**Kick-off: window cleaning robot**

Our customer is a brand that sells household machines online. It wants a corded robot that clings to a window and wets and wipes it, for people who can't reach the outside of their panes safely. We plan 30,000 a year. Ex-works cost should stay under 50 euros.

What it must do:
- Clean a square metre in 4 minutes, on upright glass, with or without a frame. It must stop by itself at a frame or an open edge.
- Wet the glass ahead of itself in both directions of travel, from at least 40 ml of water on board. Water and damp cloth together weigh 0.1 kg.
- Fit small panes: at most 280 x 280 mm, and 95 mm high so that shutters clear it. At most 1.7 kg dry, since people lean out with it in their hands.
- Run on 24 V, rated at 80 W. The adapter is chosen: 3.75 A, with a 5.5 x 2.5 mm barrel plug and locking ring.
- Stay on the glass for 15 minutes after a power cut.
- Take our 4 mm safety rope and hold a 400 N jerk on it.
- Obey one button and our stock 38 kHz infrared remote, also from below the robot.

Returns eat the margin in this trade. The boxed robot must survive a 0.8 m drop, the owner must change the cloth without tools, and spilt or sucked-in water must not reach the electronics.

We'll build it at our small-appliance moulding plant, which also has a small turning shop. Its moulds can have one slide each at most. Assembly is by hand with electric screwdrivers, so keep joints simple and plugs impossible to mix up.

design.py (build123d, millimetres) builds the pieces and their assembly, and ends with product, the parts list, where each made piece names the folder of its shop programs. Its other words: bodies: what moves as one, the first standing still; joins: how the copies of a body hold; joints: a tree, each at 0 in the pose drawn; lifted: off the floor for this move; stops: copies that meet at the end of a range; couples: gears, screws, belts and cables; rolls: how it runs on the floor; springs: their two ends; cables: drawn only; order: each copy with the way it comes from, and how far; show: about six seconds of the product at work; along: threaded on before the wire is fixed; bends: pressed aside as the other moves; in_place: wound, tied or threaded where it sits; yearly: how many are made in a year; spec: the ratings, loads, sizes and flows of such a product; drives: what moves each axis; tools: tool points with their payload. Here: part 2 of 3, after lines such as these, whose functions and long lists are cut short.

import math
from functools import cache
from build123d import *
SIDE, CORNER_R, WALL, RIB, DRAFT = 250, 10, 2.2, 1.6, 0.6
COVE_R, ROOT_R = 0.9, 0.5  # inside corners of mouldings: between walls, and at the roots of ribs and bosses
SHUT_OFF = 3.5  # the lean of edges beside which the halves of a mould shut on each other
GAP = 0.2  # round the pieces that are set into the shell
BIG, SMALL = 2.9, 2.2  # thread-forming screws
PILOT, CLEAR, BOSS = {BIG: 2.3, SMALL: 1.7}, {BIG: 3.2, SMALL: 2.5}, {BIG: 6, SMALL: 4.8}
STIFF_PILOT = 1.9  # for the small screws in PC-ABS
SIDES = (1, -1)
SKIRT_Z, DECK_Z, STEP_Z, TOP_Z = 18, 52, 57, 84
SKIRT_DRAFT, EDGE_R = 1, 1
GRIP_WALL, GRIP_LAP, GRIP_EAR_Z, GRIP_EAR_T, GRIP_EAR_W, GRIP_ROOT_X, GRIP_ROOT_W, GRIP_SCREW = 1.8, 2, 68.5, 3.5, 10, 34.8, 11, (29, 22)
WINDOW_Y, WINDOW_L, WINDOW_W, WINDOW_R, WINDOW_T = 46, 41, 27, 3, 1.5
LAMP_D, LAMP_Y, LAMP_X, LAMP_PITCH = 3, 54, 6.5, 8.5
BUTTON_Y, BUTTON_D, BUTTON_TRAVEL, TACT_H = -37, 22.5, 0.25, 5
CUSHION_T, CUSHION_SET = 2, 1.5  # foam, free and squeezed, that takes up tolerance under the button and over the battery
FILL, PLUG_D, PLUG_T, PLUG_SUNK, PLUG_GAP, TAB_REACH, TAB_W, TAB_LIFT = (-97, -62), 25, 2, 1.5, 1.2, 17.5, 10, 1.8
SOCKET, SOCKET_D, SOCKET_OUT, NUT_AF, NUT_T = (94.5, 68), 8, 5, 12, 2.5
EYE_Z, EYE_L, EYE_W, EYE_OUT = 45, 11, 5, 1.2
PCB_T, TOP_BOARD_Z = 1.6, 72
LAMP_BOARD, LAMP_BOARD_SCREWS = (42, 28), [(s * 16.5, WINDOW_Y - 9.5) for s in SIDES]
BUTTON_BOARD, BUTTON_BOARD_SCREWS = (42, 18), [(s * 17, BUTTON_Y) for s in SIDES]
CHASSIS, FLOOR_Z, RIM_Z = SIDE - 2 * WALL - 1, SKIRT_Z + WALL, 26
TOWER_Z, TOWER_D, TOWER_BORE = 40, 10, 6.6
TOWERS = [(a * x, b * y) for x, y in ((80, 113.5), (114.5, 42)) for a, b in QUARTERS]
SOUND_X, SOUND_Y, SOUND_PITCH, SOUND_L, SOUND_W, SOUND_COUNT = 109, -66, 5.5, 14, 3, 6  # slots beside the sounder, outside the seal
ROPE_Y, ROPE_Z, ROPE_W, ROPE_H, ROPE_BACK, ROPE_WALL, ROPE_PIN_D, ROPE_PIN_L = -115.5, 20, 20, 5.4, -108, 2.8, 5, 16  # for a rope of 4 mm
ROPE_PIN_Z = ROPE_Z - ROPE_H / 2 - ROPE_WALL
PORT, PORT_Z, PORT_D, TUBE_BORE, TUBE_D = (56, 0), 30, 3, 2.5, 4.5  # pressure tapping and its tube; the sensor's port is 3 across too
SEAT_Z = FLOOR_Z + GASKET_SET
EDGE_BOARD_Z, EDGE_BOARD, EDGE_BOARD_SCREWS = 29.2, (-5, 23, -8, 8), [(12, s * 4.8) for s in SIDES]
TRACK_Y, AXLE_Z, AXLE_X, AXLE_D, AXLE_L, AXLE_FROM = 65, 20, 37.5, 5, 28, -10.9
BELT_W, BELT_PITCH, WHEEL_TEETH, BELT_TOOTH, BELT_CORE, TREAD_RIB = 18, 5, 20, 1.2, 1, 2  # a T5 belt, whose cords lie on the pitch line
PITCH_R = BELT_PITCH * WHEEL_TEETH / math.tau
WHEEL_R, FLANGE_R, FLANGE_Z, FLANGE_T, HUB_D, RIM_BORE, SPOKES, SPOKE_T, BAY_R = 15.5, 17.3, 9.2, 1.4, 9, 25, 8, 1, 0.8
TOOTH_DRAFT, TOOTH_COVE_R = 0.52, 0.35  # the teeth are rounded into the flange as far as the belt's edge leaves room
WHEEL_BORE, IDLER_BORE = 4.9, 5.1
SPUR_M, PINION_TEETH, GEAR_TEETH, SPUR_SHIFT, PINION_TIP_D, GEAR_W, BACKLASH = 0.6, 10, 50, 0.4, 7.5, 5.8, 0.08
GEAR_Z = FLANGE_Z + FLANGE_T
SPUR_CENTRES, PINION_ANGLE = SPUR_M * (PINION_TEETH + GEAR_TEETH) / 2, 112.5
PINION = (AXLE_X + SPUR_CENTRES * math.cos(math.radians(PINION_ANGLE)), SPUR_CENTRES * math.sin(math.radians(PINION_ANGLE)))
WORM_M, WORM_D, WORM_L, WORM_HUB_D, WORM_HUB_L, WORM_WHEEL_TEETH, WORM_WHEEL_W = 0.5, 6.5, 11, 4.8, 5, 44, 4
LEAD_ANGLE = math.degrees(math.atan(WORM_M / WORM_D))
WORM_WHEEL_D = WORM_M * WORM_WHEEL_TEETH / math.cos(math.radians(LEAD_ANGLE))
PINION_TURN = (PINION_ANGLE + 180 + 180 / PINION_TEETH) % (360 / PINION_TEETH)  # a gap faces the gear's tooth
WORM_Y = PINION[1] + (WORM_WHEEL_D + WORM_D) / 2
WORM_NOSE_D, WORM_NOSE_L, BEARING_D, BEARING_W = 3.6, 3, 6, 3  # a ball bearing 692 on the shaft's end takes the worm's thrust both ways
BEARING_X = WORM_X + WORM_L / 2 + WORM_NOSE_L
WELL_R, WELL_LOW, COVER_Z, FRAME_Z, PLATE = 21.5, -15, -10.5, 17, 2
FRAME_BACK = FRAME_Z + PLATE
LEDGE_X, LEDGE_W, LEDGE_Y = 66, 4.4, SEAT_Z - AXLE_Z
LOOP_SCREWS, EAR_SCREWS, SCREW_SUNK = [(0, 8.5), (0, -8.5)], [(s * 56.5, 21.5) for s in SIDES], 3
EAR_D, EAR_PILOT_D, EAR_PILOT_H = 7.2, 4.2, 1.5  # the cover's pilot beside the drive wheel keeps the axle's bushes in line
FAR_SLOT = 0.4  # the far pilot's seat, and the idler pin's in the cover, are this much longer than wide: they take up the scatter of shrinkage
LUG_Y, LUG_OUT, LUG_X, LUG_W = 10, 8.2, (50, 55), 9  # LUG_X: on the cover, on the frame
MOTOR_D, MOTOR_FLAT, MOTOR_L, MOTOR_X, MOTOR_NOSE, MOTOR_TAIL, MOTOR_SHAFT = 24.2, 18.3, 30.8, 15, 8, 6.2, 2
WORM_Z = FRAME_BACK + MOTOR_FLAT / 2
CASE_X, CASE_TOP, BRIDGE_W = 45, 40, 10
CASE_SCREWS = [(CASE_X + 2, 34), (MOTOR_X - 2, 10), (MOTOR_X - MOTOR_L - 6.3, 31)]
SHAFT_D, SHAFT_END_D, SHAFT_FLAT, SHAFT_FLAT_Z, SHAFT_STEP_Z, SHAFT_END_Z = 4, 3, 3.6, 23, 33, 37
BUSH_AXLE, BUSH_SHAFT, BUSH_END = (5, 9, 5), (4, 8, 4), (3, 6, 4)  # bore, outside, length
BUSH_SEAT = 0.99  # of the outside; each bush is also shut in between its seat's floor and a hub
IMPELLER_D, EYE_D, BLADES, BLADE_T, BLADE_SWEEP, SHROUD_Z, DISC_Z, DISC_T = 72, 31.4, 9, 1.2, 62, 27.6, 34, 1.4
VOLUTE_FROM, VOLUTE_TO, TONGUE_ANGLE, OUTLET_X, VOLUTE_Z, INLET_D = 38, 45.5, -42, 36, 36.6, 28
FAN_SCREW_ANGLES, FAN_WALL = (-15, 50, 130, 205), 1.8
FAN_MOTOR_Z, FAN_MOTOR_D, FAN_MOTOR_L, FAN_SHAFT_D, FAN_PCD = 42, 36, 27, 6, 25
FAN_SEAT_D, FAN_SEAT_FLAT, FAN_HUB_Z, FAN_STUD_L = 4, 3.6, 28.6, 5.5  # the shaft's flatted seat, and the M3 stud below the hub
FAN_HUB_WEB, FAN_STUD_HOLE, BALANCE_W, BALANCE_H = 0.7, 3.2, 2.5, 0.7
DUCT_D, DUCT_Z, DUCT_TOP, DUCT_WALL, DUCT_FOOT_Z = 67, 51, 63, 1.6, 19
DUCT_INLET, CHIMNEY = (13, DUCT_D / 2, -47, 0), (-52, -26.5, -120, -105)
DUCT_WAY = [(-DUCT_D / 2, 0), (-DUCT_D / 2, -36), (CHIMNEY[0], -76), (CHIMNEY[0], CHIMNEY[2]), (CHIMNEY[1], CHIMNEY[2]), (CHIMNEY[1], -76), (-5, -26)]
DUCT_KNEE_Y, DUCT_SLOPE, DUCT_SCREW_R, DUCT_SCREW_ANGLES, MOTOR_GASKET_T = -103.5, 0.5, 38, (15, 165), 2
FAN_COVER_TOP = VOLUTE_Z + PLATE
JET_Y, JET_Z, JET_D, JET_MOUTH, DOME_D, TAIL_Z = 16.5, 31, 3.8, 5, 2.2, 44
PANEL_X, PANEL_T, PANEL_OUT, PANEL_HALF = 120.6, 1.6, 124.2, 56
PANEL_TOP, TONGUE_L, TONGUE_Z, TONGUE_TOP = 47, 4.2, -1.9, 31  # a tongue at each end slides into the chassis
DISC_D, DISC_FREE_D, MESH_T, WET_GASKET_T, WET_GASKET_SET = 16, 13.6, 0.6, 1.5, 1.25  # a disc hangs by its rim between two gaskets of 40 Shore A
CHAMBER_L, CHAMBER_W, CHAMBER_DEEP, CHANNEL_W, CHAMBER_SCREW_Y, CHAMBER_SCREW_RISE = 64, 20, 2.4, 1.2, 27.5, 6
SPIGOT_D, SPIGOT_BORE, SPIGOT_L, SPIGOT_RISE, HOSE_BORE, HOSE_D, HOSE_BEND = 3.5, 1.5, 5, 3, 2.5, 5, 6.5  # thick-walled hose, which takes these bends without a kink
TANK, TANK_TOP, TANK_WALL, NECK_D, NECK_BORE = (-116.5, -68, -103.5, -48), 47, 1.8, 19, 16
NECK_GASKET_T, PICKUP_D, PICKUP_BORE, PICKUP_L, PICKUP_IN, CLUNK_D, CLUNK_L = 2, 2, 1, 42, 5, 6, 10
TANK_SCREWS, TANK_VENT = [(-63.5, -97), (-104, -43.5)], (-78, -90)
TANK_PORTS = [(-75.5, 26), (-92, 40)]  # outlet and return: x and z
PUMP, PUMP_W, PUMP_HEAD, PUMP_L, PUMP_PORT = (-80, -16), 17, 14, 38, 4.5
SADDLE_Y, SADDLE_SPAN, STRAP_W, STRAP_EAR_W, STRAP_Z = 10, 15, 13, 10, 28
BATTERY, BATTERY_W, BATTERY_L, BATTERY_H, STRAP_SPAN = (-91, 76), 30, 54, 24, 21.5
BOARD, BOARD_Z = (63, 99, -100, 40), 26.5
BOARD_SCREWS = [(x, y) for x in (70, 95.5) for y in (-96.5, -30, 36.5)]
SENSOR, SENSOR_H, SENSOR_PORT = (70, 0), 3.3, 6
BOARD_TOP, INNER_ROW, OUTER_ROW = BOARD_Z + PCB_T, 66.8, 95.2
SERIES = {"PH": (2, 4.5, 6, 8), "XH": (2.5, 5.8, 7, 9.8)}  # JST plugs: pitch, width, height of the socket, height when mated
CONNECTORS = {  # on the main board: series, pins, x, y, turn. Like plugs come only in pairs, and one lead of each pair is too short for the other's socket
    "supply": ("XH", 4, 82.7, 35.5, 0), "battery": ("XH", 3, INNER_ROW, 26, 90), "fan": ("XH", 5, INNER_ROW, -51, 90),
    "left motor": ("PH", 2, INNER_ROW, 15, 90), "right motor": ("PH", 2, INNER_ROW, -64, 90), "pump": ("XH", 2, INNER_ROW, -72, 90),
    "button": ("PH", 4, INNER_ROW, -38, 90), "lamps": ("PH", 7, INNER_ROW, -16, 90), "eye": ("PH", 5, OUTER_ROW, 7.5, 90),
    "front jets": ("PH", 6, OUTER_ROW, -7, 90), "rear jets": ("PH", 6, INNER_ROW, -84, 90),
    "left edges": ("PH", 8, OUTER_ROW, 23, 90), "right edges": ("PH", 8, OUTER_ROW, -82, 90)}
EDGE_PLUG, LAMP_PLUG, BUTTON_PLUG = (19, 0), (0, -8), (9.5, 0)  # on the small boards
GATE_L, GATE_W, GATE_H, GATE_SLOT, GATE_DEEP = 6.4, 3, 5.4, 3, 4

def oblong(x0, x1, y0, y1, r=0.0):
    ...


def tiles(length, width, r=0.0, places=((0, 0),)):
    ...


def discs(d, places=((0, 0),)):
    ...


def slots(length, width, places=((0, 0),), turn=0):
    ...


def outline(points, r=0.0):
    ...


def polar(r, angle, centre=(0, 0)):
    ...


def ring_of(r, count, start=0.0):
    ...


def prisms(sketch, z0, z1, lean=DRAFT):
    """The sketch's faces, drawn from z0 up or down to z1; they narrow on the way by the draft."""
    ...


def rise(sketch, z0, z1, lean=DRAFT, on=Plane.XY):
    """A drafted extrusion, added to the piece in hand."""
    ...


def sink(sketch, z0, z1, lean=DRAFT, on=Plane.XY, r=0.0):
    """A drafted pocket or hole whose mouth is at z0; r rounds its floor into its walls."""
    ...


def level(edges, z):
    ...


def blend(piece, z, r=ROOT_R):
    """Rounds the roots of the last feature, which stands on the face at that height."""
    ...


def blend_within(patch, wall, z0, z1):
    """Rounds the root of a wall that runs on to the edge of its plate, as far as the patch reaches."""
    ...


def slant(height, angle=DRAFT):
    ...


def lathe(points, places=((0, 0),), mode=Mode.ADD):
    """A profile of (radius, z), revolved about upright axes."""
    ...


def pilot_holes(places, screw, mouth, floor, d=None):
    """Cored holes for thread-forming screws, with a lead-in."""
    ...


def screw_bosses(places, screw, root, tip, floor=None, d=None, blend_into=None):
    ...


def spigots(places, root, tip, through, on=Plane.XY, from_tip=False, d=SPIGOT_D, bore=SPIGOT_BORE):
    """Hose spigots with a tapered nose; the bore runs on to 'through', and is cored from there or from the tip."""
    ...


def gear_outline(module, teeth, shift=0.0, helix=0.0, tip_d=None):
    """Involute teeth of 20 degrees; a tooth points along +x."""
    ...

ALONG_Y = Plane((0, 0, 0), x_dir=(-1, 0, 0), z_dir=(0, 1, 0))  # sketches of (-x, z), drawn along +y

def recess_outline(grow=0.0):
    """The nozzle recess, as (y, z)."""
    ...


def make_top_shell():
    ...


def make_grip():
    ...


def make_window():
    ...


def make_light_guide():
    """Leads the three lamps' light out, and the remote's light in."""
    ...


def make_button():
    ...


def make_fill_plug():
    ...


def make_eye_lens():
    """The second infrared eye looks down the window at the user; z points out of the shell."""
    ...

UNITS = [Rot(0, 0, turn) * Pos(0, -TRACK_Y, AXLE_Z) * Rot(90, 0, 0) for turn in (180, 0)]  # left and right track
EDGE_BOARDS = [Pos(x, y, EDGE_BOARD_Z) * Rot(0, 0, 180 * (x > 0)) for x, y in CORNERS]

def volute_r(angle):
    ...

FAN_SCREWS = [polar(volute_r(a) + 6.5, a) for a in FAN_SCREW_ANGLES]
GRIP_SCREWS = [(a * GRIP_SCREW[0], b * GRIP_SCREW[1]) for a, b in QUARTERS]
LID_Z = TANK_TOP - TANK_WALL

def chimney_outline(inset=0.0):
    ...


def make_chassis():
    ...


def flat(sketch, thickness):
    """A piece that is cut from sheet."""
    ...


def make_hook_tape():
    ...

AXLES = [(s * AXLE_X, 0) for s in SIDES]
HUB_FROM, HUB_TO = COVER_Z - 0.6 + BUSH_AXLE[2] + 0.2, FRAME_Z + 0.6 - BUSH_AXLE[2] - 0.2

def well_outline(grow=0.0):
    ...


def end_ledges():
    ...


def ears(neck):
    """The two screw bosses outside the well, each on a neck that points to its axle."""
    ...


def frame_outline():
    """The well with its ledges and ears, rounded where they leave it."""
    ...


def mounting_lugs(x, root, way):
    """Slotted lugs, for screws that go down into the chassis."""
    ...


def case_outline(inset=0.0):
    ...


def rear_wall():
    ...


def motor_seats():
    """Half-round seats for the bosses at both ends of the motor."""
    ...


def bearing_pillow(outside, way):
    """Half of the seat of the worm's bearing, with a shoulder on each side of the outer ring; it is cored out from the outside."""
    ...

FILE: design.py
def make_track_frame():
    boss_end = HUB_TO + 0.2
    with BuildPart() as frame:
        plate = frame_outline() + ears(5) + oblong(CASE_SCREWS[2][0] - 3.5, CASE_SCREWS[0][0] + 3.5, 0, CASE_TOP, 3)
        rise(plate, FRAME_Z, FRAME_BACK, 0)
        # belt side
        rise(frame_outline(), FRAME_Z, COVER_Z)
        blend_within(oblong(CASE_SCREWS[2][0] - 2.5, CASE_X + 3.5, 0, CASE_TOP), well_outline(PLATE), FRAME_Z, COVER_Z)
        sink(belt_loop(WELL_R + slant(FRAME_Z - COVER_Z)), COVER_Z, FRAME_Z, r=ROOT_R)
        rise(discs(BOSS[SMALL] + 1.6, LOOP_SCREWS), FRAME_Z, COVER_Z + SCREW_SUNK)
        blend(frame, FRAME_Z, COVE_R)
        seat(EAR_SCREWS[0], EAR_PILOT_D + 0.16, COVER_Z, COVER_Z + EAR_PILOT_H + 0.2)
        slotted_seat(EAR_SCREWS[1], EAR_PILOT_D + 0.16, COVER_Z, COVER_Z + EAR_PILOT_H + 0.2)
        pilot_holes(EAR_SCREWS, SMALL, COVER_Z + EAR_PILOT_H + 0.2, COVER_Z + 10.5, STIFF_PILOT)
        pilot_holes(LOOP_SCREWS, SMALL, COVER_Z + SCREW_SUNK, COVER_Z + SCREW_SUNK + 8.5, STIFF_PILOT)
        sink(discs(3, EAR_SCREWS + LOOP_SCREWS), FRAME_BACK, COVER_Z + SCREW_SUNK + 10)
        rise(discs(BUSH_AXLE[1] + 3.6, AXLES[:1]) + discs(HUB_D, AXLES[1:]), FRAME_Z, boss_end)
        blend(frame, FRAME_Z)
        seat(AXLES[0], BUSH_AXLE[1] * BUSH_SEAT, boss_end, boss_end + BUSH_AXLE[2])
        seat(AXLES[1], AXLE_D + 0.09, boss_end, AXLE_FROM + AXLE_L + 0.2, DRAFT)
        # gear side
        ledge = oblong(-LEDGE_X, LEDGE_X, LEDGE_Y, LEDGE_Y + 1.7)
        rise(ledge, FRAME_BACK, FRAME_BACK + LEDGE_W)
        blend_within(well_outline(1), ledge, FRAME_BACK, FRAME_BACK + LEDGE_W)
        rise(case_outline(), FRAME_BACK, WORM_Z)
        blend_within(oblong(CASE_X - 1, CASE_X + 1, LEDGE_Y + 4, CASE_TOP - 4), case_outline(), FRAME_BACK, WORM_Z)
        sink(case_outline(1.7), WORM_Z, FRAME_BACK, r=COVE_R)
        rise(rear_wall(), FRAME_BACK, WORM_Z)
        screw_bosses(CASE_SCREWS, SMALL, FRAME_BACK, WORM_Z, d=STIFF_PILOT)
        add(motor_seats(), mode=Mode.SUBTRACT)
        bearing_pillow(FRAME_Z, 1)
        rise(discs(BUSH_SHAFT[1] + 3.6, [PINION]), FRAME_BACK, SHAFT_FLAT_Z - 0.3)
        blend(frame, FRAME_BACK)
        seat(PINION, BUSH_SHAFT[1] * BUSH_SEAT, FRAME_Z, FRAME_Z + BUSH_SHAFT[2])
        sink(discs(SHAFT_D + 0.6, [PINION]), SHAFT_FLAT_Z, FRAME_Z, 0)
        mounting_lugs(LUG_X[1], FRAME_BACK, 1)
    return frame.part


def seat(place, d, mouth, floor, lean=0.0):
    """A bore with a lead-in, for a bush, a pin or a plug."""
    way, taper = math.copysign(0.3, floor - mouth), (abs(floor - mouth) - 0.3) * math.tan(math.radians(lean))
    lathe([(0, mouth), (d / 2 + 0.3, mouth), (d / 2, mouth + way), (d / 2 - taper, floor), (0, floor)], [place], Mode.SUBTRACT)


def slotted_seat(place, d, mouth, floor, lean=0.0):
    """A seat with a lead-in that locates across the track, and leaves room along it."""
    neck = mouth + math.copysign(0.3, floor - mouth)
    sink(slots(d + FAR_SLOT + 0.6, d + 0.6, [place]), mouth, neck, 45)
    sink(slots(d + FAR_SLOT, d, [place]), neck, floor, lean)


def make_track_cover():
    back, boss_end = COVER_Z - PLATE, HUB_FROM - 0.2
    with BuildPart() as cover:
        rise(well_outline(PLATE) + end_ledges() + ears(5), back, COVER_Z, 0)
        rise((well_outline(0.1) - well_outline(-1)) & oblong(-SIDE, SIDE, 0, SIDE), COVER_Z, COVER_Z + 1.1)  # locating lip
        rise((belt_loop(WHEEL_R + 2.4) - belt_loop(WHEEL_R + 0.8)) & oblong(-SIDE, SIDE, WELL_LOW + 1, SIDE), COVER_Z, -FLANGE_Z)  # guides the belt's inner edge
        rise(discs(BUSH_AXLE[1] + 3.6, AXLES[:1]) + discs(HUB_D, AXLES[1:]), COVER_Z, boss_end)
        seat(AXLES[0], BUSH_AXLE[1] * BUSH_SEAT, boss_end, boss_end - BUSH_AXLE[2])
        sink(discs(BUSH_AXLE[1] + 0.1, AXLES[:1]), boss_end, boss_end - 2.2, 2)  # starts the bush square
        slotted_seat(AXLES[1], AXLE_D + 0.09, boss_end, AXLE_FROM - 0.2, DRAFT)
        rise(discs(EAR_PILOT_D, EAR_SCREWS), COVER_Z, COVER_Z + EAR_PILOT_H, 0)
        rise(discs(8.4, LOOP_SCREWS), COVER_Z, COVER_Z + SCREW_SUNK)
        sink(discs(5.2, LOOP_SCREWS), back, back + SCREW_SUNK)
        sink(discs(CLEAR[SMALL], LOOP_SCREWS + EAR_SCREWS), back, COVER_Z + SCREW_SUNK, 0)
        rise(oblong(-LEDGE_X, LEDGE_X, LEDGE_Y, LEDGE_Y + 1.7), back, back - LEDGE_W)
        mounting_lugs(LUG_X[0], back, -1)
    return cover.part


def make_gear_cover():
    ceiling = WORM_Z + MOTOR_FLAT / 2 + 0.05
    top, boss_end = ceiling + 1.8, SHAFT_STEP_Z + 0.2
    with BuildPart() as cover:
        rise(case_outline(), WORM_Z, top)
        sink(case_outline(1.7), WORM_Z, ceiling, r=COVE_R)
        rise(rear_wall(), WORM_Z, top)
        rise(oblong(MOTOR_X - MOTOR_L - 1, MOTOR_X + 1, WORM_Y - BRIDGE_W / 2, WORM_Y + BRIDGE_W / 2), ceiling, top, 0)  # bears on the motor's flat
        for (x, y), way, half in zip(CASE_SCREWS, (-3.4, 3.4, 4.7), (2.7, 2.7, 5.6)):
            rise(discs(5.4, [(x, y)]) + oblong(x, x + way, y - half, y + half), WORM_Z, WORM_Z + PLATE, 0)
        sink(discs(CLEAR[SMALL], CASE_SCREWS), WORM_Z, WORM_Z + PLATE, 0)
        add(motor_seats(), mode=Mode.SUBTRACT)
        bearing_pillow(top, -1)
        rise(discs(BUSH_END[1] + 3.4, [PINION]), ceiling, boss_end)
        blend(cover, ceiling, COVE_R)
        seat(PINION, BUSH_END[1] * BUSH_SEAT, boss_end, boss_end + BUSH_END[2])
    return cover.part


def toothed_wheel(wheel, bore):
    """The features that drive wheel and idler share: T5 teeth, flange, spokes and hub."""
    spoke_end, hub = HUB_FROM + 1, HUB_D - 2 * slant(FLANGE_Z - HUB_FROM)
    groove = prisms(outline([(WHEEL_R - 1.5, -0.95), (WHEEL_R + 1.5, -2.2), (WHEEL_R + 1.5, 2.2), (WHEEL_R - 1.5, 0.95)], 0.5), FLANGE_Z, -FLANGE_Z - 0.5, -TOOTH_DRAFT)[0]
    rise(discs(2 * FLANGE_R), FLANGE_Z, GEAR_Z, 0)
    rise(discs(2 * WHEEL_R + 0.16), FLANGE_Z, -FLANGE_Z, TOOTH_DRAFT)  # true at the belt's middle; the draft leads the belt on, and keeps it at the flange
    blend(wheel, FLANGE_Z, TOOTH_COVE_R)
    with PolarLocations(0, WHEEL_TEETH, 90):
        add(groove.fillet(TOOTH_COVE_R, level(groove.edges(), FLANGE_Z)), mode=Mode.SUBTRACT)
    sink(discs(RIM_BORE), -FLANGE_Z, spoke_end)
    rise(discs(hub), spoke_end, HUB_FROM)
    with BuildSketch(mode=Mode.PRIVATE) as bays:
        Circle(RIM_BORE / 2 - slant(FLANGE_Z + spoke_end))
        Circle(hub / 2, mode=Mode.SUBTRACT)
        with PolarLocations(RIM_BORE / 4, SPOKES):
            Rectangle(RIM_BORE / 2, SPOKE_T, mode=Mode.SUBTRACT)
        fillet(bays.vertices(), BAY_R)
    sink(bays.sketch, spoke_end, FLANGE_Z, r=FLANGE_T / 2)
    rise(discs(HUB_D), GEAR_Z, HUB_TO)
    blend(wheel, GEAR_Z, FLANGE_T / 2)
    seat((0, 0), bore, HUB_TO, HUB_FROM)


def make_drive_wheel():
    with BuildPart() as wheel:
        toothed_wheel(wheel, WHEEL_BORE)
        rise(Rot(0, 0, PINION_ANGLE) * gear_outline(SPUR_M, GEAR_TEETH, -SPUR_SHIFT) - discs(SPUR_M * GEAR_TEETH - 6), GEAR_Z, GEAR_Z + GEAR_W, 0)
        fillet(level(wheel.edges(Select.LAST), GEAR_Z).sort_by(SortBy.LENGTH)[-1], FLANGE_T / 2)  # inside the gear's rim
    return wheel.part


def make_idler():
    with BuildPart() as wheel:
        toothed_wheel(wheel, IDLER_BORE)
    return wheel.part


def round_the_belt(start=0.0):
    """A place at each pitch along the belt: x along it, y outward from the wheel's centre."""
    run, wrap, places = 2 * AXLE_X, math.pi * PITCH_R, []
    for k in range(round((run + wrap) / BELT_PITCH)):
        s = (k + start) * BELT_PITCH
        places.append(Pos(AXLE_X - s, 0) if s <= run else Pos(-AXLE_X, 0) * Rot(0, 0, math.degrees((s - run) / PITCH_R)))
    return places + [Rot(0, 0, 180) * p for p in places]


def belt_loop(r):
    return slots(2 * (AXLE_X + r), 2 * r)


def make_belt_core():
    """An endless T5 belt of 50 teeth. Its cords keep its pitch and length, so it runs on fixed centres."""
    tooth = outline([(-0.85, WHEEL_R - BELT_TOOTH), (0.85, WHEEL_R - BELT_TOOTH), (1.4, WHEEL_R + 0.3), (-1.4, WHEEL_R + 0.3)])
    with BuildPart() as core:
        extrude(belt_loop(WHEEL_R + BELT_CORE) - (belt_loop(WHEEL_R) - [p * tooth for p in round_the_belt()]), amount=BELT_W / 2, both=True)
    return core.part


def make_belt_tread():
    """Soft polyurethane, which fuses with the belt's back; the deep grooves let it bend."""
    groove = outline([(-0.6, AXLE_Z - TREAD_RIB), (0.6, AXLE_Z - TREAD_RIB), (1.1, AXLE_Z + 0.3), (-1.1, AXLE_Z + 0.3)])
    with BuildPart() as tread:
        extrude(belt_loop(AXLE_Z) - [p * groove for p in round_the_belt(0.5)] - belt_loop(WHEEL_R + BELT_CORE), amount=BELT_W / 2, both=True)
    return tread.part


PINION_FROM, PINION_TO = GEAR_Z + 0.7, FRAME_Z - 0.2
SHAFT_PROFILE = [(SHAFT_D / 2 - 0.02, PINION_TO), (SHAFT_D / 2 - 0.02, SHAFT_STEP_Z - 0.3), (SHAFT_D / 2 - 0.32, SHAFT_STEP_Z), (SHAFT_END_D / 2 - 0.02, SHAFT_STEP_Z),
                 (SHAFT_END_D / 2 - 0.02, SHAFT_END_Z - 0.3), (SHAFT_END_D / 2 - 0.32, SHAFT_END_Z)]


def make_pinion_shaft():
    with BuildPart() as shaft:
        rise(gear_outline(SPUR_M, PINION_TEETH, SPUR_SHIFT, tip_d=PINION_TIP_D), PINION_FROM, PINION_TO, 0)
        lathe([(0, PINION_TO), *SHAFT_PROFILE, (0, SHAFT_END_Z)])
        sink(oblong(SHAFT_FLAT - SHAFT_D / 2, SHAFT_D, -SHAFT_D, SHAFT_D), SHAFT_FLAT_Z, SHAFT_END_Z, 0)
    return shaft.part


def worm_wheel_body(rim):
    """Web, hub and flatted bore inside the given rim; the origin is on the worm's level."""
    low, high = SHAFT_FLAT_Z - WORM_Z, SHAFT_STEP_Z - WORM_Z
    with BuildPart() as wheel:
        add(rim)
        for s in SIDES:
            sink(discs(WORM_WHEEL_D - 5), s * WORM_WHEEL_W / 2, s * 1, 5)
        rise(discs(SHAFT_D + 3.8), 0, low)
        rise(discs(SHAFT_D + 3.8), 0, high)
        sink(discs(SHAFT_D - 0.12) & oblong(-SHAFT_D, SHAFT_FLAT - SHAFT_D / 2, -SHAFT_D, SHAFT_D), low, high, 0)
    return wheel.part


def make_worm_wheel():
    twist = math.degrees(WORM_WHEEL_W * math.tan(math.radians(LEAD_ANGLE)) / (WORM_WHEEL_D / 2))
    face = Pos(0, 0, -WORM_WHEEL_W / 2) * Rot(0, 0, -twist / 2) * gear_outline(WORM_M, WORM_WHEEL_TEETH, helix=LEAD_ANGLE)
    return worm_wheel_body(Solid.extrude_linear_with_rotation(face, (0, 0, 0), (0, 0, WORM_WHEEL_W), twist))


WORM_LEAD, WORM_ROOT_D, WORM_GROOVE = math.pi * WORM_M / math.cos(math.radians(LEAD_ANGLE)), WORM_D - 2.5 * WORM_M, 0.4  # 0.15 of backlash
WORM_FROM, WORM_TO = -WORM_L / 2 - WORM_HUB_L, WORM_L / 2 + WORM_NOSE_L

def make_worm():
    """One start, right-handed; the origin is the middle of the thread, where a groove faces +x."""
    tip, root, hub, end = WORM_D / 2 + WORM_M, WORM_ROOT_D / 2, WORM_HUB_D / 2, WORM_L / 2
    flare = WORM_GROOVE / 2 + (tip + 0.1 - root) * math.tan(math.radians(20))
    section = Plane.XZ * outline([(root, -WORM_GROOVE / 2), (tip + 0.1, -flare), (tip + 0.1, flare), (root, WORM_GROOVE / 2)]).face()
    turn = Solid.sweep(section, Wire([Edge.make_helix(WORM_LEAD, WORM_LEAD, root)]), is_frenet=True)
    with BuildPart() as worm:
        lathe([(0, WORM_FROM), (hub - 0.3, WORM_FROM), (hub, WORM_FROM + 0.3), (hub, -end), (tip, -end), (tip, end - 0.5), (tip - 0.5, end), (WORM_NOSE_D / 2, end), (WORM_NOSE_D / 2, WORM_TO), (0, WORM_TO)])
        for k in range(-4, 4):
            add(Pos(0, 0, k * WORM_LEAD) * turn, mode=Mode.SUBTRACT)
        seat((0, 0), MOTOR_SHAFT, WORM_FROM, WORM_TO)
    return worm.part


# ---------------------------------------------------------------- fan
def volute(grow=0.0, past=0.0):
    """The spiral and its outlet along +x."""
    at = lambda a: polar(volute_r(a) + grow, a)
    step = (270 - TONGUE_ANGLE) / 6
    tongue = polar(VOLUTE_FROM, TONGUE_ANGLE)[1] + grow
    start = -math.degrees(math.asin(-tongue / (VOLUTE_FROM + grow)))
    with BuildSketch() as s:
        with BuildLine():
            ThreePointArc(at(start), at(TONGUE_ANGLE + step), at(TONGUE_ANGLE + 2 * step))
            for k in (2, 4):
                ThreePointArc(*[at(TONGUE_ANGLE + (k + i) * step) for i in range(3)])
            Polyline(at(270), (OUTLET_X + past, at(270)[1]), (OUTLET_X + past, at(start)[1]), at(start))
        make_face()
        if grow > 0:
            fillet(s.vertices().sort_by_distance(at(start))[0], 1.5)
    return s.sketch


def fan_flange():
    lugs = [Rot(0, 0, a) * slots(16, 8, [(volute_r(a) + 2.5, 0)]) for a in FAN_SCREW_ANGLES]
    return volute(FAN_WALL) + lugs


def make_fan_housing():
    floor = SEAT_Z + FAN_WALL
    with BuildPart() as housing:
        rise(volute(FAN_WALL), VOLUTE_Z - PLATE, SEAT_Z)
        rise(fan_flange(), VOLUTE_Z - PLATE, VOLUTE_Z, 0)
        sink(volute(0, -FAN_WALL), VOLUTE_Z, floor, r=COVE_R)
        lathe([(0, floor), (EYE_D / 2 - 0.5, floor), (EYE_D / 2 - 0.6, SHROUD_Z - 1), (0, SHROUD_Z - 1)])  # the lip that runs in the impeller's eye
        blend(housing, floor)
        lathe([(0, SEAT_Z), (INLET_D / 2 + 1, SEAT_Z), (INLET_D / 2, SEAT_Z + 1), (INLET_D / 2, SHROUD_Z), (0, SHROUD_Z)], mode=Mode.SUBTRACT)
        sink(discs(CLEAR[BIG], FAN_SCREWS), VOLUTE_Z, VOLUTE_Z - PLATE, 0)
    return housing.part


DUCT_SCREWS = [polar(DUCT_SCREW_R, a) for a in DUCT_SCREW_ANGLES]


def duct_outline(inset=0.0, way=False):
    """The sleeve round the motor with its inlet; with 'way', also the channel to the chimney."""
    with BuildSketch() as s:
        Circle(DUCT_D / 2)
        add(oblong(*DUCT_INLET))
        if way:
            add(outline(DUCT_WAY))
        fillet(s.vertices().filter_by_position(Axis.Y, -SIDE, -1), 4)
        if inset:
            offset(amount=-inset)
    return s.sketch


def under_duct_lid(lift=0.0):
    """All below the lid, whose end falls with the shell's ramp."""
    top, far = DUCT_TOP + lift, -SIDE / 2 - 25
    return Plane.YZ * prisms(outline([(SIDE, 0), (SIDE, top), (DUCT_KNEE_Y, top), (far, top - (DUCT_KNEE_Y - far) * DUCT_SLOPE), (far, 0)]), -SIDE, SIDE, 0)[0]


def make_exhaust_duct():
    with BuildPart() as duct:
        rise(duct_outline(way=True), DUCT_Z, DUCT_TOP)
        add(under_duct_lid(), mode=Mode.INTERSECT)
        rise(duct_outline(way=True), DUCT_Z, DUCT_Z - DUCT_WALL, 0)
        rise(duct_outline(), DUCT_Z - DUCT_WALL, FAN_COVER_TOP)
        rise(chimney_outline(), DUCT_Z - DUCT_WALL, DUCT_FOOT_Z)
        for a in DUCT_SCREW_ANGLES:
            rise(Rot(0, 0, a) * slots(11, 6.4, [(DUCT_SCREW_R - 2.3, 0)]), DUCT_Z, DUCT_Z - PLATE, 0)
        sink(duct_outline(DUCT_WALL, True), DUCT_TOP, DUCT_Z, r=DUCT_WALL / 2)
        run = prisms(oblong(-SIDE, 0, CHIMNEY[3], DUCT_WAY[1][1] - 2), DUCT_Z - 1, DUCT_TOP + 1, 0)[0]  # the floor is rounded into the walls only between sleeve and chimney
        add(prisms(duct_outline(DUCT_WALL, True), DUCT_TOP, DUCT_Z)[0] - run, mode=Mode.SUBTRACT)
        sink(duct_outline(DUCT_WALL), FAN_COVER_TOP, DUCT_Z, 1.5)
        sink(chimney_outline(DUCT_WALL), DUCT_FOOT_Z, DUCT_Z)
        baffle = oblong(-RIB / 2, RIB / 2, 0.8 - DUCT_D / 2, -FAN_MOTOR_D / 2 - 0.6)  # sends the air the long way round the motor
        rise(baffle, DUCT_Z, DUCT_TOP - MOTOR_GASKET_T - 0.2)
        rise(baffle, DUCT_Z, FAN_MOTOR_Z + 0.3)
        sink(discs(CLEAR[SMALL], DUCT_SCREWS), DUCT_Z, DUCT_Z - PLATE, 0)
    return duct.part


def make_duct_lid():
    with BuildPart() as lid:
        rise(duct_outline(way=True), DUCT_Z, DUCT_TOP + DUCT_WALL, 0)
        add(under_duct_lid(DUCT_WALL), mode=Mode.INTERSECT)
        add(under_duct_lid(), mode=Mode.SUBTRACT)
        rise((duct_outline(DUCT_WALL + 0.1, True) - duct_outline(DUCT_WALL + 1.2, True)) & oblong(-SIDE, SIDE, DUCT_KNEE_Y + 2, SIDE), DUCT_TOP, DUCT_TOP - 1.2, 0)  # the tongue of the weld
        sink(discs(FAN_MOTOR_D + 0.6), DUCT_TOP + DUCT_WALL, DUCT_TOP, 0)
    return lid.part


def make_motor_gasket():
    """It grips the motor's can, so that its end cap and lead stay dry."""
    return flat(discs(FAN_MOTOR_D + 8) - discs(FAN_MOTOR_D - 1.6), MOTOR_GASKET_T)


def make_fan_cover():
    r = FAN_MOTOR_D / 2
    with BuildPart() as cover:
        rise(fan_flange(), VOLUTE_Z, VOLUTE_Z + PLATE, 0)
        rise((volute(-0.2) - volute(-1.4, 3)) & oblong(-SIDE, OUTLET_X - 12, -SIDE, SIDE), VOLUTE_Z, VOLUTE_Z - 1, 0)  # locating lip
        rise(discs(2 * r + 5), VOLUTE_Z + PLATE, FAN_MOTOR_Z, 10)
        sink(discs(2 * r + 1), VOLUTE_Z, FAN_MOTOR_Z - PLATE, 10)
        sink(discs(10.1) + discs(3.4, ring_of(FAN_PCD / 2, 3)), FAN_MOTOR_Z, FAN_MOTOR_Z - PLATE, 0)
        sink(discs(CLEAR[BIG], FAN_SCREWS), VOLUTE_Z, VOLUTE_Z + PLATE, 0)
        # the outlet, and the duct's lip and bosses
        x0, x1, y0, _ = DUCT_INLET
        rise(duct_outline(DUCT_WALL + 0.1) - duct_outline(DUCT_WALL + 1.3), FAN_COVER_TOP, FAN_COVER_TOP + 1.5, 0)
        sink(oblong(x0 + 3.1, x1 - 3.1, y0 + 3.1, y0 + 21, 2), FAN_COVER_TOP, VOLUTE_Z, 0)
        screw_bosses(DUCT_SCREWS, SMALL, FAN_COVER_TOP, DUCT_Z - PLATE, FAN_COVER_TOP + 2, STIFF_PILOT)
    return cover.part


def blade_outlines(thickness):
    inner, outer = EYE_D / 2 + 1.8, IMPELLER_D / 2 - 1.8
    with BuildSketch() as s:
        with PolarLocations(0, BLADES):
            SlotArc(Edge.make_three_point_arc(polar(inner, 0), polar((inner + outer) / 2, -0.58 * BLADE_SWEEP), polar(outer, -BLADE_SWEEP)), thickness)
    return s.sketch


def fan_seat(grow=0.0):
    return discs(FAN_SEAT_D + grow) & oblong(-FAN_SEAT_D, FAN_SEAT_FLAT - FAN_SEAT_D / 2 + grow, -FAN_SEAT_D, FAN_SEAT_D)


def make_impeller():
    top = DISC_Z + DISC_T
    with BuildPart() as impeller:
        lathe([(0, top), (IMPELLER_D / 2, top), (IMPELLER_D / 2, DISC_Z), (6, DISC_Z), (4.2, DISC_Z - 1.5), (3.8, FAN_HUB_Z), (0, FAN_HUB_Z)])
        rise(blade_outlines(BLADE_T), DISC_Z, SHROUD_Z - 0.4)
        blend(impeller, DISC_Z)
        sink(fan_seat(-0.02), top, FAN_HUB_Z + FAN_HUB_WEB, 0)
        sink(discs(FAN_STUD_HOLE), top, FAN_HUB_Z, 0)
    return impeller.part


def make_impeller_shroud():
    eye, low = EYE_D / 2, SHROUD_Z - DISC_T
    with BuildPart() as shroud:
        lathe([(eye, SHROUD_Z - 0.4), (eye + 0.4, SHROUD_Z), (IMPELLER_D / 2, SHROUD_Z), (IMPELLER_D / 2, low), (eye + 1.6, low), (eye + 1.2, low - 0.6), (eye, low - 0.6)])
        rise(discs(IMPELLER_D - 1) - discs(IMPELLER_D - 1 - 2 * BALANCE_W), low, low - BALANCE_H, 0)  # notched to balance the wheel on its motor, to G6.3
        sink(blade_outlines(BLADE_T), SHROUD_Z, SHROUD_Z - 0.4, 0)  # the blades are welded into these grooves
    return shroud.part


# ---------------------------------------------------------------- water; on a nozzle z points out of the robot
JETS = [(s * JET_Y, JET_Z) for s in SIDES]
CHAMBER_SCREWS = [(s * CHAMBER_SCREW_Y, JET_Z) for s in SIDES] + [(0, JET_Z + s * CHAMBER_SCREW_RISE) for s in SIDES]
CHAMBER_PORTS = [(s * JET_Y, JET_Z + s * SPIGOT_RISE) for s in SIDES]
CHAMBER_RIM = -2 * WET_GASKET_SET
CHAMBER_FLOOR = CHAMBER_RIM - CHAMBER_DEEP
CHAMBER_BACK = CHAMBER_FLOOR - WALL


def atomiser_outline(grow=0.0):
    return discs(DISC_D + 2 * grow) + oblong(-1.5 - grow, 1.5 + grow, 0, TAIL_Z - JET_Z + 1.5 + grow)


def make_nozzle_panel():
    face = PANEL_OUT - PANEL_X
    with BuildPart() as panel:
        rise(oblong(-PANEL_HALF, PANEL_HALF, FLOOR_Z, PANEL_TOP), 0, PANEL_T, 0)
        chamfer(panel.faces().sort_by(Axis.Z)[-1].edges().sort_by(Axis.Y)[-1], 0.8)  # leads the shell on
        rise(recess_outline(-GAP), PANEL_T + 0.15, face, 0)
        rise(recess_outline(-GAP) & oblong(-SIDE, SIDE, FLOOR_Z, SIDE), PANEL_T, PANEL_T + 0.15, 0)
        for s in SIDES:
            rise(oblong(s * (PANEL_HALF - PANEL_T), s * PANEL_HALF, FLOOR_Z, TONGUE_TOP), 0, TONGUE_Z, 0)
            rise(oblong(s * PANEL_HALF, s * (PANEL_HALF + TONGUE_L), FLOOR_Z, TONGUE_TOP), TONGUE_Z, TONGUE_Z + PANEL_T, 0)
        screw_bosses(CHAMBER_SCREWS, SMALL, 0, CHAMBER_FLOOR, 0.4)
        lathe([(0, 0), (JET_D / 2, 0), (JET_MOUTH / 2, face), (0, face)], JETS, Mode.SUBTRACT)
    return panel.part


def chamber_outline(grow=0.0):
    """The water's room: a well behind each disc, and the channel between them, so narrow that the gasket stays pressed on the discs where it crosses their rims."""
    return discs(DISC_FREE_D + 2 * grow, JETS) + tiles(2 * JET_Y, CHANNEL_W + 2 * grow, 0, [(0, JET_Z)])


def chamber_plate(inset=0.0):
    return slots(CHAMBER_L - 2 * inset, CHAMBER_W - 2 * inset, [(0, JET_Z)])


def make_nozzle_gasket():
    """Two lie face to face, with the rims of the discs in their recesses; both faces of each disc are free."""
    with BuildPart() as gasket:
        rise(chamber_plate() - discs(DISC_FREE_D, JETS) - discs(BOSS[SMALL] + 0.2, CHAMBER_SCREWS), 0, WET_GASKET_T, 0)
        for jet in JETS:
            sink(Pos(*jet) * atomiser_outline(0.1), 0, MESH_T / 2, 0)
    return gasket.part


def make_nozzle_chamber():
    """Its narrow rim squeezes the gaskets by 0.5 with 65 N; three screws stand round each disc."""
    with BuildPart() as chamber:
        rise(chamber_plate(), CHAMBER_BACK, CHAMBER_FLOOR, 0)
        rise(chamber_plate() - chamber_plate(1.4), CHAMBER_BACK, CHAMBER_BACK - 2.4, 0)
        rise(chamber_outline((DISC_D - DISC_FREE_D) / 2) - chamber_outline(), CHAMBER_FLOOR, CHAMBER_RIM, 0)
        spigots(CHAMBER_PORTS, CHAMBER_BACK, CHAMBER_BACK - SPIGOT_L, CHAMBER_FLOOR)
        sink(discs(CLEAR[SMALL], CHAMBER_SCREWS), CHAMBER_BACK, CHAMBER_FLOOR, 0)
    return chamber.part


def tank_outline(inset=0.0):
    x0, x1, y0, y1 = TANK
    return oblong(x0 + inset, x1 - inset, y0 + inset, y1 - inset, 5 - inset)


def make_tank():
    with BuildPart() as tank:
        rise(tank_outline(), LID_Z, FLOOR_Z)
        fillet(level(tank.edges(), FLOOR_Z), COVE_R + TANK_WALL)
        sink(tank_outline(TANK_WALL), LID_Z, FLOOR_Z + TANK_WALL, r=COVE_R)
        spigots([(-x, z) for x, z in TANK_PORTS], TANK[3] - 1, TANK[3] + SPIGOT_L, TANK[3] - TANK_WALL - 1, ALONG_Y, True, bore=PICKUP_D - 0.2)
    return tank.part


def make_tank_lid():
    lugs = [slots(14, 7.4, [(TANK_SCREWS[0][0] - 3.3, TANK_SCREWS[0][1])]), slots(14, 7.4, [(TANK_SCREWS[1][0], TANK_SCREWS[1][1] - 3.3)], 90)]
    with BuildPart() as lid:
        rise(tank_outline() + lugs, LID_Z, TANK_TOP, 0)
        rise(tank_outline(TANK_WALL + 0.1) - tank_outline(TANK_WALL + 1.3), LID_Z, LID_Z - 1.5, 0)  # the tongue of the weld
        rise(discs(NECK_D, [FILL]), TANK_TOP, DECK_Z - PLUG_SUNK)
        seat(FILL, NECK_BORE, DECK_Z - PLUG_SUNK, LID_Z, DRAFT)
        sink(discs(CLEAR[BIG], TANK_SCREWS) + discs(1.5, [TANK_VENT]), TANK_TOP, LID_Z, 0)
    return lid.part


def make_neck_gasket():
    """Squeezed to 1.3 under the deck, it keeps spilt water out of the housing."""
    return flat(discs(NECK_D + 7) - discs(NECK_D), NECK_GASKET_T)


BATTERY_GRIP = (BATTERY_W + 0.6, FLOOR_Z + BATTERY_H + CUSHION_SET)
PUMP_GRIP = (PUMP_W - 0.6, FLOOR_Z + PUMP_W - 0.4)  # the saddle is a little smaller than the pump


def strap_block(width, top):
    """A block as wide as a strap, whose edges lean in toward the top."""
    high = top - STRAP_Z
    sections = ((STRAP_Z, width + 0.6, STRAP_W), (top, width + 0.6 - 2 * slant(high), STRAP_W - 2 * slant(high, SHUT_OFF)))
    return Solid.make_loft([Pos(0, 0, z) * tiles(length, across).face().outer_wire() for z, length, across in sections])


def strap(width, top, span):
    """A hoop over something of that width and top, with an ear on each side."""
    with BuildPart() as piece:
        add(strap_block(width + 2 * PLATE, top + PLATE))
        fillet(piece.faces().sort_by(Axis.Z)[-1].edges().filter_by(Axis.Y), 2)
        rise(tiles(2 * span + 7, STRAP_EAR_W, 3), STRAP_Z, STRAP_Z + PLATE, 0)
        add(strap_block(width, top), mode=Mode.SUBTRACT)
        sink(discs(CLEAR[SMALL], [(s * span, 0) for s in SIDES]), STRAP_Z, STRAP_Z + PLATE, 0)
    return piece.part


def make_battery_strap():
    return strap(*BATTERY_GRIP, STRAP_SPAN)


def make_pump_saddle():
    return strap(*PUMP_GRIP, SADDLE_SPAN)


# ---------------------------------------------------------------- boards
def bare_board(shape, screws):
    return flat(shape - discs(2.4, screws), PCB_T)


def make_main_board():
    return bare_board(oblong(*BOARD, 2), BOARD_SCREWS)


def make_lamp_board():
    return bare_board(tiles(*LAMP_BOARD, 2), [(x, y - WINDOW_Y) for x, y in LAMP_BOARD_SCREWS])


def make_button_board():
    return bare_board(tiles(*BUTTON_BOARD, 2), [(x, y - BUTTON_Y) for x, y in BUTTON_BOARD_SCREWS])


def make_edge_board():
    return bare_board(oblong(*EDGE_BOARD, 2), EDGE_BOARD_SCREWS)


# ---------------------------------------------------------------- bought parts
def turned(points):
    with BuildPart() as piece:
        lathe(points)
    return piece.part


def pan_screw(d, length, head, high, point):
    """The head bears on z = 0."""
    with BuildPart() as screw:
        lathe([(0, -length), (d / 2 - point / 2, -length), (d / 2, point - length), (d / 2, 0), (head / 2, 0), (head / 2, 0.55 * high), (0.33 * head, high), (0, high)])
        sink(tiles(0.55 * head, 0.13 * head) + tiles(0.13 * head, 0.55 * head), high, 0.4 * high, 0)
    return screw.part


def make_big_screw():
    return pan_screw(BIG, 9.5, 5.5, 2.4, 2.3)


def make_fan_screw():
    return pan_screw(BIG, 13, 5.5, 2.4, 2.3)


def make_small_screw():
    return pan_screw(SMALL, 6.5, 4.2, 1.8, 1.8)


def make_long_screw():
    return pan_screw(SMALL, 9.5, 4.2, 1.8, 1.8)


def make_motor_screw():
    """Set with thread locker."""
    return pan_screw(3, 6, 5.6, 2.4, 0.4)


def make_stop_washer():
    return flat(discs(9) - discs(3.2), 0.8)


def dowel(d, length):
    return turned([(0, 0), (d / 2 - 0.4, 0), (d / 2, 0.4), (d / 2, length - 0.4), (d / 2 - 0.4, length), (0, length)])


def bush(bore, outside, length):
    r, R = bore / 2, outside / 2
    return turned([(r + 0.2, 0), (R - 0.2, 0), (R, 0.2), (R, length - 0.2), (R - 0.2, length), (r + 0.2, length), (r, length - 0.2), (r, 0.2)])


def make_track_motor():
    """Flat can, size 280, ordered with a 24 V winding and a longer shaft; the shaft leaves its face at z = 0."""
    with BuildPart() as motor:
        rise(discs(MOTOR_D) & tiles(MOTOR_D, MOTOR_FLAT), 0, -MOTOR_L, 0)
        rise(discs(MOTOR_NOSE), 0, 2, 0)
        rise(discs(MOTOR_TAIL), -MOTOR_L, -MOTOR_L - 2, 0)
        rise(tiles(0.5, 2, 0, [(s * 9, 0) for s in SIDES]), -MOTOR_L, -MOTOR_L - 4, 0)
        sink(discs(MOTOR_SHAFT + 0.06), 2, -MOTOR_L, 0)
        sink(discs(MOTOR_FLAT - 2.6), -3, 5 - MOTOR_L, 0)
    return motor.part


def make_track_rotor():
    r, core = MOTOR_SHAFT / 2, MOTOR_FLAT / 2 - 1.7
    knurl, journal, step = r + 0.01, r + 0.002, BEARING_X - MOTOR_X
    end = step + BEARING_W
    return turned([(0, 0.3 - MOTOR_L), (r, 0.3 - MOTOR_L), (r, 5.2 - MOTOR_L), (core, 5.2 - MOTOR_L), (core, -3.2), (r, -3.2), (r, 4), (knurl, 4), (knurl, step - 0.5), (journal, step - 0.5),
                   (journal, end - 0.3), (r - 0.3, end), (0, end)])


def make_bearing_inner_ring():
    return bush(MOTOR_SHAFT, WORM_NOSE_D + 0.4, BEARING_W)


def make_bearing_outer_ring():
    return bush(WORM_NOSE_D + 0.46, BEARING_D, BEARING_W)


def make_fan_motor():
    """Brushless, with its driver in the end cap; it stands on its face at z = 0."""
    r = FAN_MOTOR_D / 2
    with BuildPart() as motor:
        lathe([(0, -2), (5, -2), (5, 0), (r - 0.6, 0), (r, 0.6), (r, FAN_MOTOR_L - 6), (r - 0.5, FAN_MOTOR_L - 6), (r - 0.5, FAN_MOTOR_L - 1), (r - 1.5, FAN_MOTOR_L), (0, FAN_MOTOR_L)])
        sink(discs(FAN_SHAFT_D + 0.06), -2, FAN_MOTOR_L - 3, 0)
        sink(discs(15), 5, FAN_MOTOR_L - 8, 0)
        sink(discs(3, ring_of(FAN_PCD / 2, 3)), 0, 5, 0)
    return motor.part


STUD_FROM, STUD_TO = FAN_HUB_Z + 0.8 - FAN_MOTOR_Z, FAN_HUB_Z - FAN_STUD_L - FAN_MOTOR_Z


def make_fan_rotor():
    r, shoulder = FAN_SHAFT_D / 2, DISC_Z + DISC_T - FAN_MOTOR_Z
    with BuildPart() as rotor:
        lathe([(0, shoulder), (r, shoulder), (r, 5.2), (7, 5.2), (7, FAN_MOTOR_L - 8.2), (r, FAN_MOTOR_L - 8.2), (r, FAN_MOTOR_L - 3.3), (0, FAN_MOTOR_L - 3.3)])
        rise(fan_seat(), shoulder, STUD_FROM, 0)
        lathe([(0, STUD_FROM), (1.5, STUD_FROM), (1.5, STUD_TO + 0.4), (1.1, STUD_TO), (0, STUD_TO)])
    return rotor.part


def make_impeller_washer():
    return flat(discs(7) - discs(3.2), 0.5)


def make_impeller_nut():
    with BuildPart() as nut:
        with BuildSketch():
            RegularPolygon(5.5 / 2, 6, major_radius=False)
        extrude(amount=2.4)
        lathe([(0, 2.4), (2.6, 2.4), (2.6, 3.5), (2.2, 4), (0, 4)])
        sink(discs(3), 0, 4, 0)
    return nut.part


def make_pump():
    """Lies along y on z = 0; its two spigots leave its face at y = 0."""
    with BuildPart() as pump:
        rise(tiles(PUMP_W, PUMP_W, 2, [(0, PUMP_W / 2)]), 0, PUMP_HEAD, 0, ALONG_Y)
        rise(discs(PUMP_W + 3, [(0, PUMP_W / 2)]) & tiles(PUMP_W - 0.2, PUMP_W, 0, [(0, PUMP_W / 2)]), PUMP_HEAD, PUMP_L, 0, ALONG_Y)
        spigots([(s * PUMP_PORT, TANK_PORTS[0][1] - FLOOR_Z) for s in SIDES], 0, -SPIGOT_L, 3, ALONG_Y)
    return pump.part


def make_atomiser():
    with BuildPart() as disc:
        rise(atomiser_outline(), 0, MESH_T, 0)
        rise(discs(DOME_D), MESH_T, MESH_T + 1.5, 10)  # the dome of the mesh
    return disc.part


def make_pickup_tube():
    return flat(discs(PICKUP_D) - discs(PICKUP_BORE), PICKUP_L)


def make_pickup_weight():
    """It drags the limp tube to the lowest corner of the tank, whichever way the robot is turned."""
    r, barb, bore = CLUNK_D / 2, PICKUP_BORE / 2 + 0.2, PICKUP_BORE / 2 - 0.1
    return turned([(bore, -3), (barb, -3), (barb, 0), (r - 1, 0), (r, 1), (r, CLUNK_L - 1), (r - 1, CLUNK_L), (bore, CLUNK_L)])


def make_vent_membrane():
    return flat(discs(8), 0.3)


def make_sound_membrane():
    """Lets the sounder be heard through the floor, and keeps water out."""
    return flat(tiles(SOUND_L + 4, (SOUND_COUNT - 1) * SOUND_PITCH + SOUND_W + 4), 0.3)


def make_button_cover():
    """Only its rim is glued, to the shell; the raised middle goes down with the button."""
    r = BUTTON_D / 2
    return turned([(0, 0.5), (r, 0.5), (r + 0.6, 0), (r + 4.25, 0), (r + 4.25, 0.4), (r + 0.8, 0.4), (r + 0.2, 0.9), (0, 0.9)])


def make_button_cushion():
    return flat(discs(3), CUSHION_T)


def make_battery_cushion():
    return flat(tiles(BATTERY_W - 6, STRAP_EAR_W, 1), CUSHION_T)


def make_battery():
    with BuildPart() as pack:
        rise(tiles(BATTERY_W, BATTERY_L), 0, BATTERY_H, 0)
        fillet(pack.edges(), 2)
    return pack.part


def make_power_socket():
    """For a 5.5 x 2.5 barrel plug with a locking ring; the deck's top is z = 0."""
    r = SOCKET_D / 2
    with BuildPart() as socket:
        lathe([(0, -1), (0.9, -1), (1.25, -1.4), (1.25, -7), (2.85, -7), (2.85, SOCKET_OUT - 0.4), (3.2, SOCKET_OUT), (r - 0.4, SOCKET_OUT), (r, SOCKET_OUT - 0.4), (r, -WALL), (5.5, -WALL), (5.5, -WALL - 2), (4.6, -WALL - 2), (4.6, -11), (0, -11)])
        lathe([(0, -1.5), (1.25, -1.5), (1.25, SOCKET_OUT - 1.6), (0.8, SOCKET_OUT - 1), (0, SOCKET_OUT - 1)])
        rise(tiles(0.5, 2.5, 0, [(s * 2, 0) for s in SIDES]), -11, -15, 0)
    return socket.part


def make_socket_nut():
    with BuildPart() as nut:
        with BuildSketch():
            RegularPolygon(NUT_AF / 2, 6, major_radius=False, rotation=30)
            Circle(SOCKET_D / 2, mode=Mode.SUBTRACT)
        extrude(amount=NUT_T)
        lathe([(NUT_AF / 2 - 0.1, NUT_T), (NUT_AF, NUT_T), (NUT_AF, NUT_T - 3.4)], mode=Mode.SUBTRACT)
    return nut.part


def make_tact_switch():
    with BuildPart() as body:
        rise(tiles(6, 6), 0, 3.5, 0)
        rise(tiles(9, 0.7, 0, [(0, s * 2.25) for s in SIDES]), 0, 0.3, 0)
        sink(discs(3.7), 3.5, 2.7 - BUTTON_TRAVEL, 0)
    return body.part


def make_tact_plunger():
    return turned([(0, 2.7), (1.75, 2.7), (1.75, TACT_H), (0, TACT_H)])


def make_light_gate():
    with BuildPart() as gate:
        rise(tiles(GATE_W, GATE_L), 0, -GATE_H, 0)
        sink(tiles(GATE_W, GATE_SLOT), -GATE_H, GATE_DEEP - GATE_H, 0)
    return gate.part


def make_pressure_sensor():
    with BuildPart() as sensor:
        rise(tiles(7, 7), 0, SENSOR_H, 0)
        spigots([(0, 0)], SENSOR_H, SENSOR_H + SENSOR_PORT, 1.5, d=PORT_D)
    return sensor.part


def make_eye_receiver():
    with BuildPart() as receiver:
        rise(tiles(13, 7, 1), 0, -4, 0)
        lathe([(0, 0), (1.1, 0), (1.1, 1.2), (0.6, 1.8), (0, 1.8)])
    return receiver.part


def plug_outline_of(series, pins, grow):
    """A plug's section, with the rib that keys it."""
    pitch, width = SERIES[series][:2]
    return tiles((pins + 1) * pitch - 1.4 + 2 * grow, width - 1.6 + 2 * grow) + tiles(1 + 2 * grow, width / 2, 0, [(0, -width / 4)])


@cache
def socket_of(series, pins):
    pitch, width, high, _ = SERIES[series]
    with BuildPart() as socket:
        rise(tiles((pins + 1) * pitch - 0.1, width), 0, high, 0)
        sink(plug_outline_of(series, pins, -0.01), high, 1.5, 0)
    return socket.part


@cache
def plug_of(series, pins):
    return flat(Pos(0, 0, 1.5) * plug_outline_of(series, pins, 0), SERIES[series][3] - 1.5)


def rounded_way(points, radius):
    """A polyline with its corners rounded, as runs: (start, end) for a straight and (start, middle, end) for a bend."""
    points, runs = [Vector(p) for p in points], []
    here = points[0]
    for before, corner, after in zip(points, points[1:], points[2:]):
        a, b = (before - corner).normalized(), (after - corner).normalized()
        half = math.radians(a.get_angle(b)) / 2
        enter, leave = corner + a * (radius / math.tan(half)), corner + b * (radius / math.tan(half))
        runs += [(here, enter), (enter, corner + (a + b).normalized() * (radius / math.sin(half) - radius), leave)]
        here = leave
    return runs + [(here, points[-1])]


def hose(points, d=HOSE_D, bore=HOSE_BORE):
    way = Wire([Edge.make_line(*run) if len(run) == 2 else Edge.make_three_point_arc(*run) for run in rounded_way(points, HOSE_BEND)])
    with BuildPart() as piece:
        sweep(Plane(points[0], z_dir=Vector(points[1]) - Vector(points[0])) * (discs(d) - discs(bore)), path=way)
    return piece.part


def make_hose_clip():
    with BuildPart() as clip:
        Torus(HOSE_D / 2 + 0.25, 0.4)
    return clip.part


HOSE_END, HOSE_X, HOSE_Z, HOSE_LANES = PANEL_X + CHAMBER_BACK - 0.2, 102, 47, (49.5, 44)
JET_HIGH, JET_LOW = JET_Z + SPIGOT_RISE, JET_Z - SPIGOT_RISE
(OUT_X, OUT_Z), (BACK_X, BACK_Z) = TANK_PORTS
FEED_X = PUMP[0] - PUMP_PORT
HOSES = {  # on a window +y hangs downward: each chamber is fed at that end, so its air leaves at the top
    "Suction hose": [(OUT_X, TANK[3] + 0.2, OUT_Z), (OUT_X, PUMP[1] - 0.2, OUT_Z)],
    "Feed hose": [(FEED_X, PUMP[1] - 0.2, OUT_Z), (FEED_X, -31, OUT_Z), (-HOSE_X, -31, JET_LOW), (-HOSE_X, JET_Y, JET_LOW), (-HOSE_END, JET_Y, JET_LOW)],
    "Cross hose": [(-HOSE_END, -JET_Y, JET_HIGH), (-HOSE_X, -JET_Y, JET_HIGH), (-HOSE_X, 0, HOSE_Z), (-HOSE_X, HOSE_LANES[0], HOSE_Z), (HOSE_X, HOSE_LANES[0], HOSE_Z), (HOSE_X, JET_Y, JET_HIGH), (HOSE_END, JET_Y, JET_HIGH)],
    "Return hose": [(HOSE_END, -JET_Y, JET_LOW), (HOSE_X, -JET_Y, JET_LOW), (HOSE_X, HOSE_LANES[1], JET_LOW), (91, HOSE_LANES[1], HOSE_Z), (BACK_X, HOSE_LANES[1], HOSE_Z), (BACK_X, -25, HOSE_Z), (BACK_X, -38, BACK_Z), (BACK_X, TANK[3] + 0.2, BACK_Z)],
}
TUBE_WAY = [(*PORT, PORT_Z - SPIGOT_L + 0.2), (*PORT, 44.5), (*SENSOR, 44.5), (*SENSOR, BOARD_TOP + SENSOR_H + 0.5)]
PICKUP = Plane((OUT_X, TANK[3] - TANK_WALL + PICKUP_IN, OUT_Z), z_dir=(0, -1, 0)).location


# ---------------------------------------------------------------- places of the copies
def at(places, z, under=False):
    return [Pos(*p, z) * Rot(180 * under, 0, 0) for p in places]


def in_units(*places):
    return [unit * p for unit in UNITS for p in places]


def along_unit(x):
    return Plane((x, WORM_Y, WORM_Z), x_dir=(0, -1, 0), z_dir=(1, 0, 0)).location


ON_PINION = Pos(*PINION) * Rot(0, 0, PINION_TURN)
EYE = Pos(0, SIDE / 2 - WALL - (EYE_Z - SKIRT_Z) * math.tan(math.radians(SKIRT_DRAFT)), EYE_Z) * Rot(SKIRT_DRAFT - 90, 0, 0)
SOCKETS = [(series, pins, Pos(x, y, BOARD_TOP) * Rot(0, 0, turn)) for series, pins, x, y, turn in CONNECTORS.values()]

SOCKETS += [("PH", 3, place * Pos(*EDGE_PLUG, PCB_T) * Rot(0, 0, 90)) for place in EDGE_BOARDS]
SOCKETS += [("PH", 6, Pos(LAMP_PLUG[0], WINDOW_Y + LAMP_PLUG[1], TOP_BOARD_Z) * Rot(180, 0, 0)), ("PH", 2, Pos(BUTTON_PLUG[0], BUTTON_Y + BUTTON_PLUG[1], TOP_BOARD_Z) * Rot(0, 0, 90) * Rot(180, 0, 0))]
WATER_HOSES = list(HOSES)
CLIPS = [Plane(end, z_dir=Vector(before) - Vector(end)).offset(2.6).location for name in WATER_HOSES for end, before in (HOSES[name][:2], HOSES[name][:-3:-1])]
KINDS = sorted({s[:2] for s in SOCKETS})


def sockets(series, pins):
    return [place for *kind, place in SOCKETS if kind == [series, pins]]


def copies(piece, places):
    return [place * piece for place in places]


if __name__ == "__main__":
    big, small, long, tape = make_big_screw(), make_small_screw(), make_long_screw(), make_hook_tape()
    flip = Rot(180, 0, 0)
    assembly = Compound(children=[
        make_chassis(),  # Chassis-1
        make_top_shell(),  # Top shell-1
        *copies(make_grip(), [Rot(0, 0, turn) for turn in (0, 180)]),  # Grip
        Pos(0, WINDOW_Y, TOP_Z - WINDOW_T) * make_window(),  # Window-1
        Pos(0, LAMP_Y, TOP_Z - WINDOW_T) * make_light_guide(),  # Light guide-1
        Pos(0, BUTTON_Y, TOP_Z) * make_button(),  # Button-1
        Pos(0, BUTTON_Y, TOP_Z) * make_button_cover(),  # Button cover-1
        Pos(0, BUTTON_Y, TOP_BOARD_Z + PCB_T + TACT_H + CUSHION_SET - CUSHION_T) * make_button_cushion(),  # Button cushion-1
        Pos(*FILL, DECK_Z - PLUG_SUNK) * make_fill_plug(),  # Fill plug-1
        EYE * make_eye_lens(),  # Eye lens-1
        EYE * Pos(0, 0, -1.2) * make_eye_receiver(),  # Eye receiver-1
        Pos(*SOCKET, DECK_Z) * make_power_socket(),  # Power socket-1
        Pos(*SOCKET, DECK_Z) * make_socket_nut(),  # Socket nut-1
        *copies(big, at(TOWERS, TOWER_Z - PLATE, True)),  # Shell screw
        *copies(big, at(GRIP_SCREWS, GRIP_EAR_Z, True)),  # Grip screw
        Pos(0, ROPE_Y, ROPE_PIN_Z) * dowel(ROPE_PIN_D, ROPE_PIN_L),  # Rope pin-1
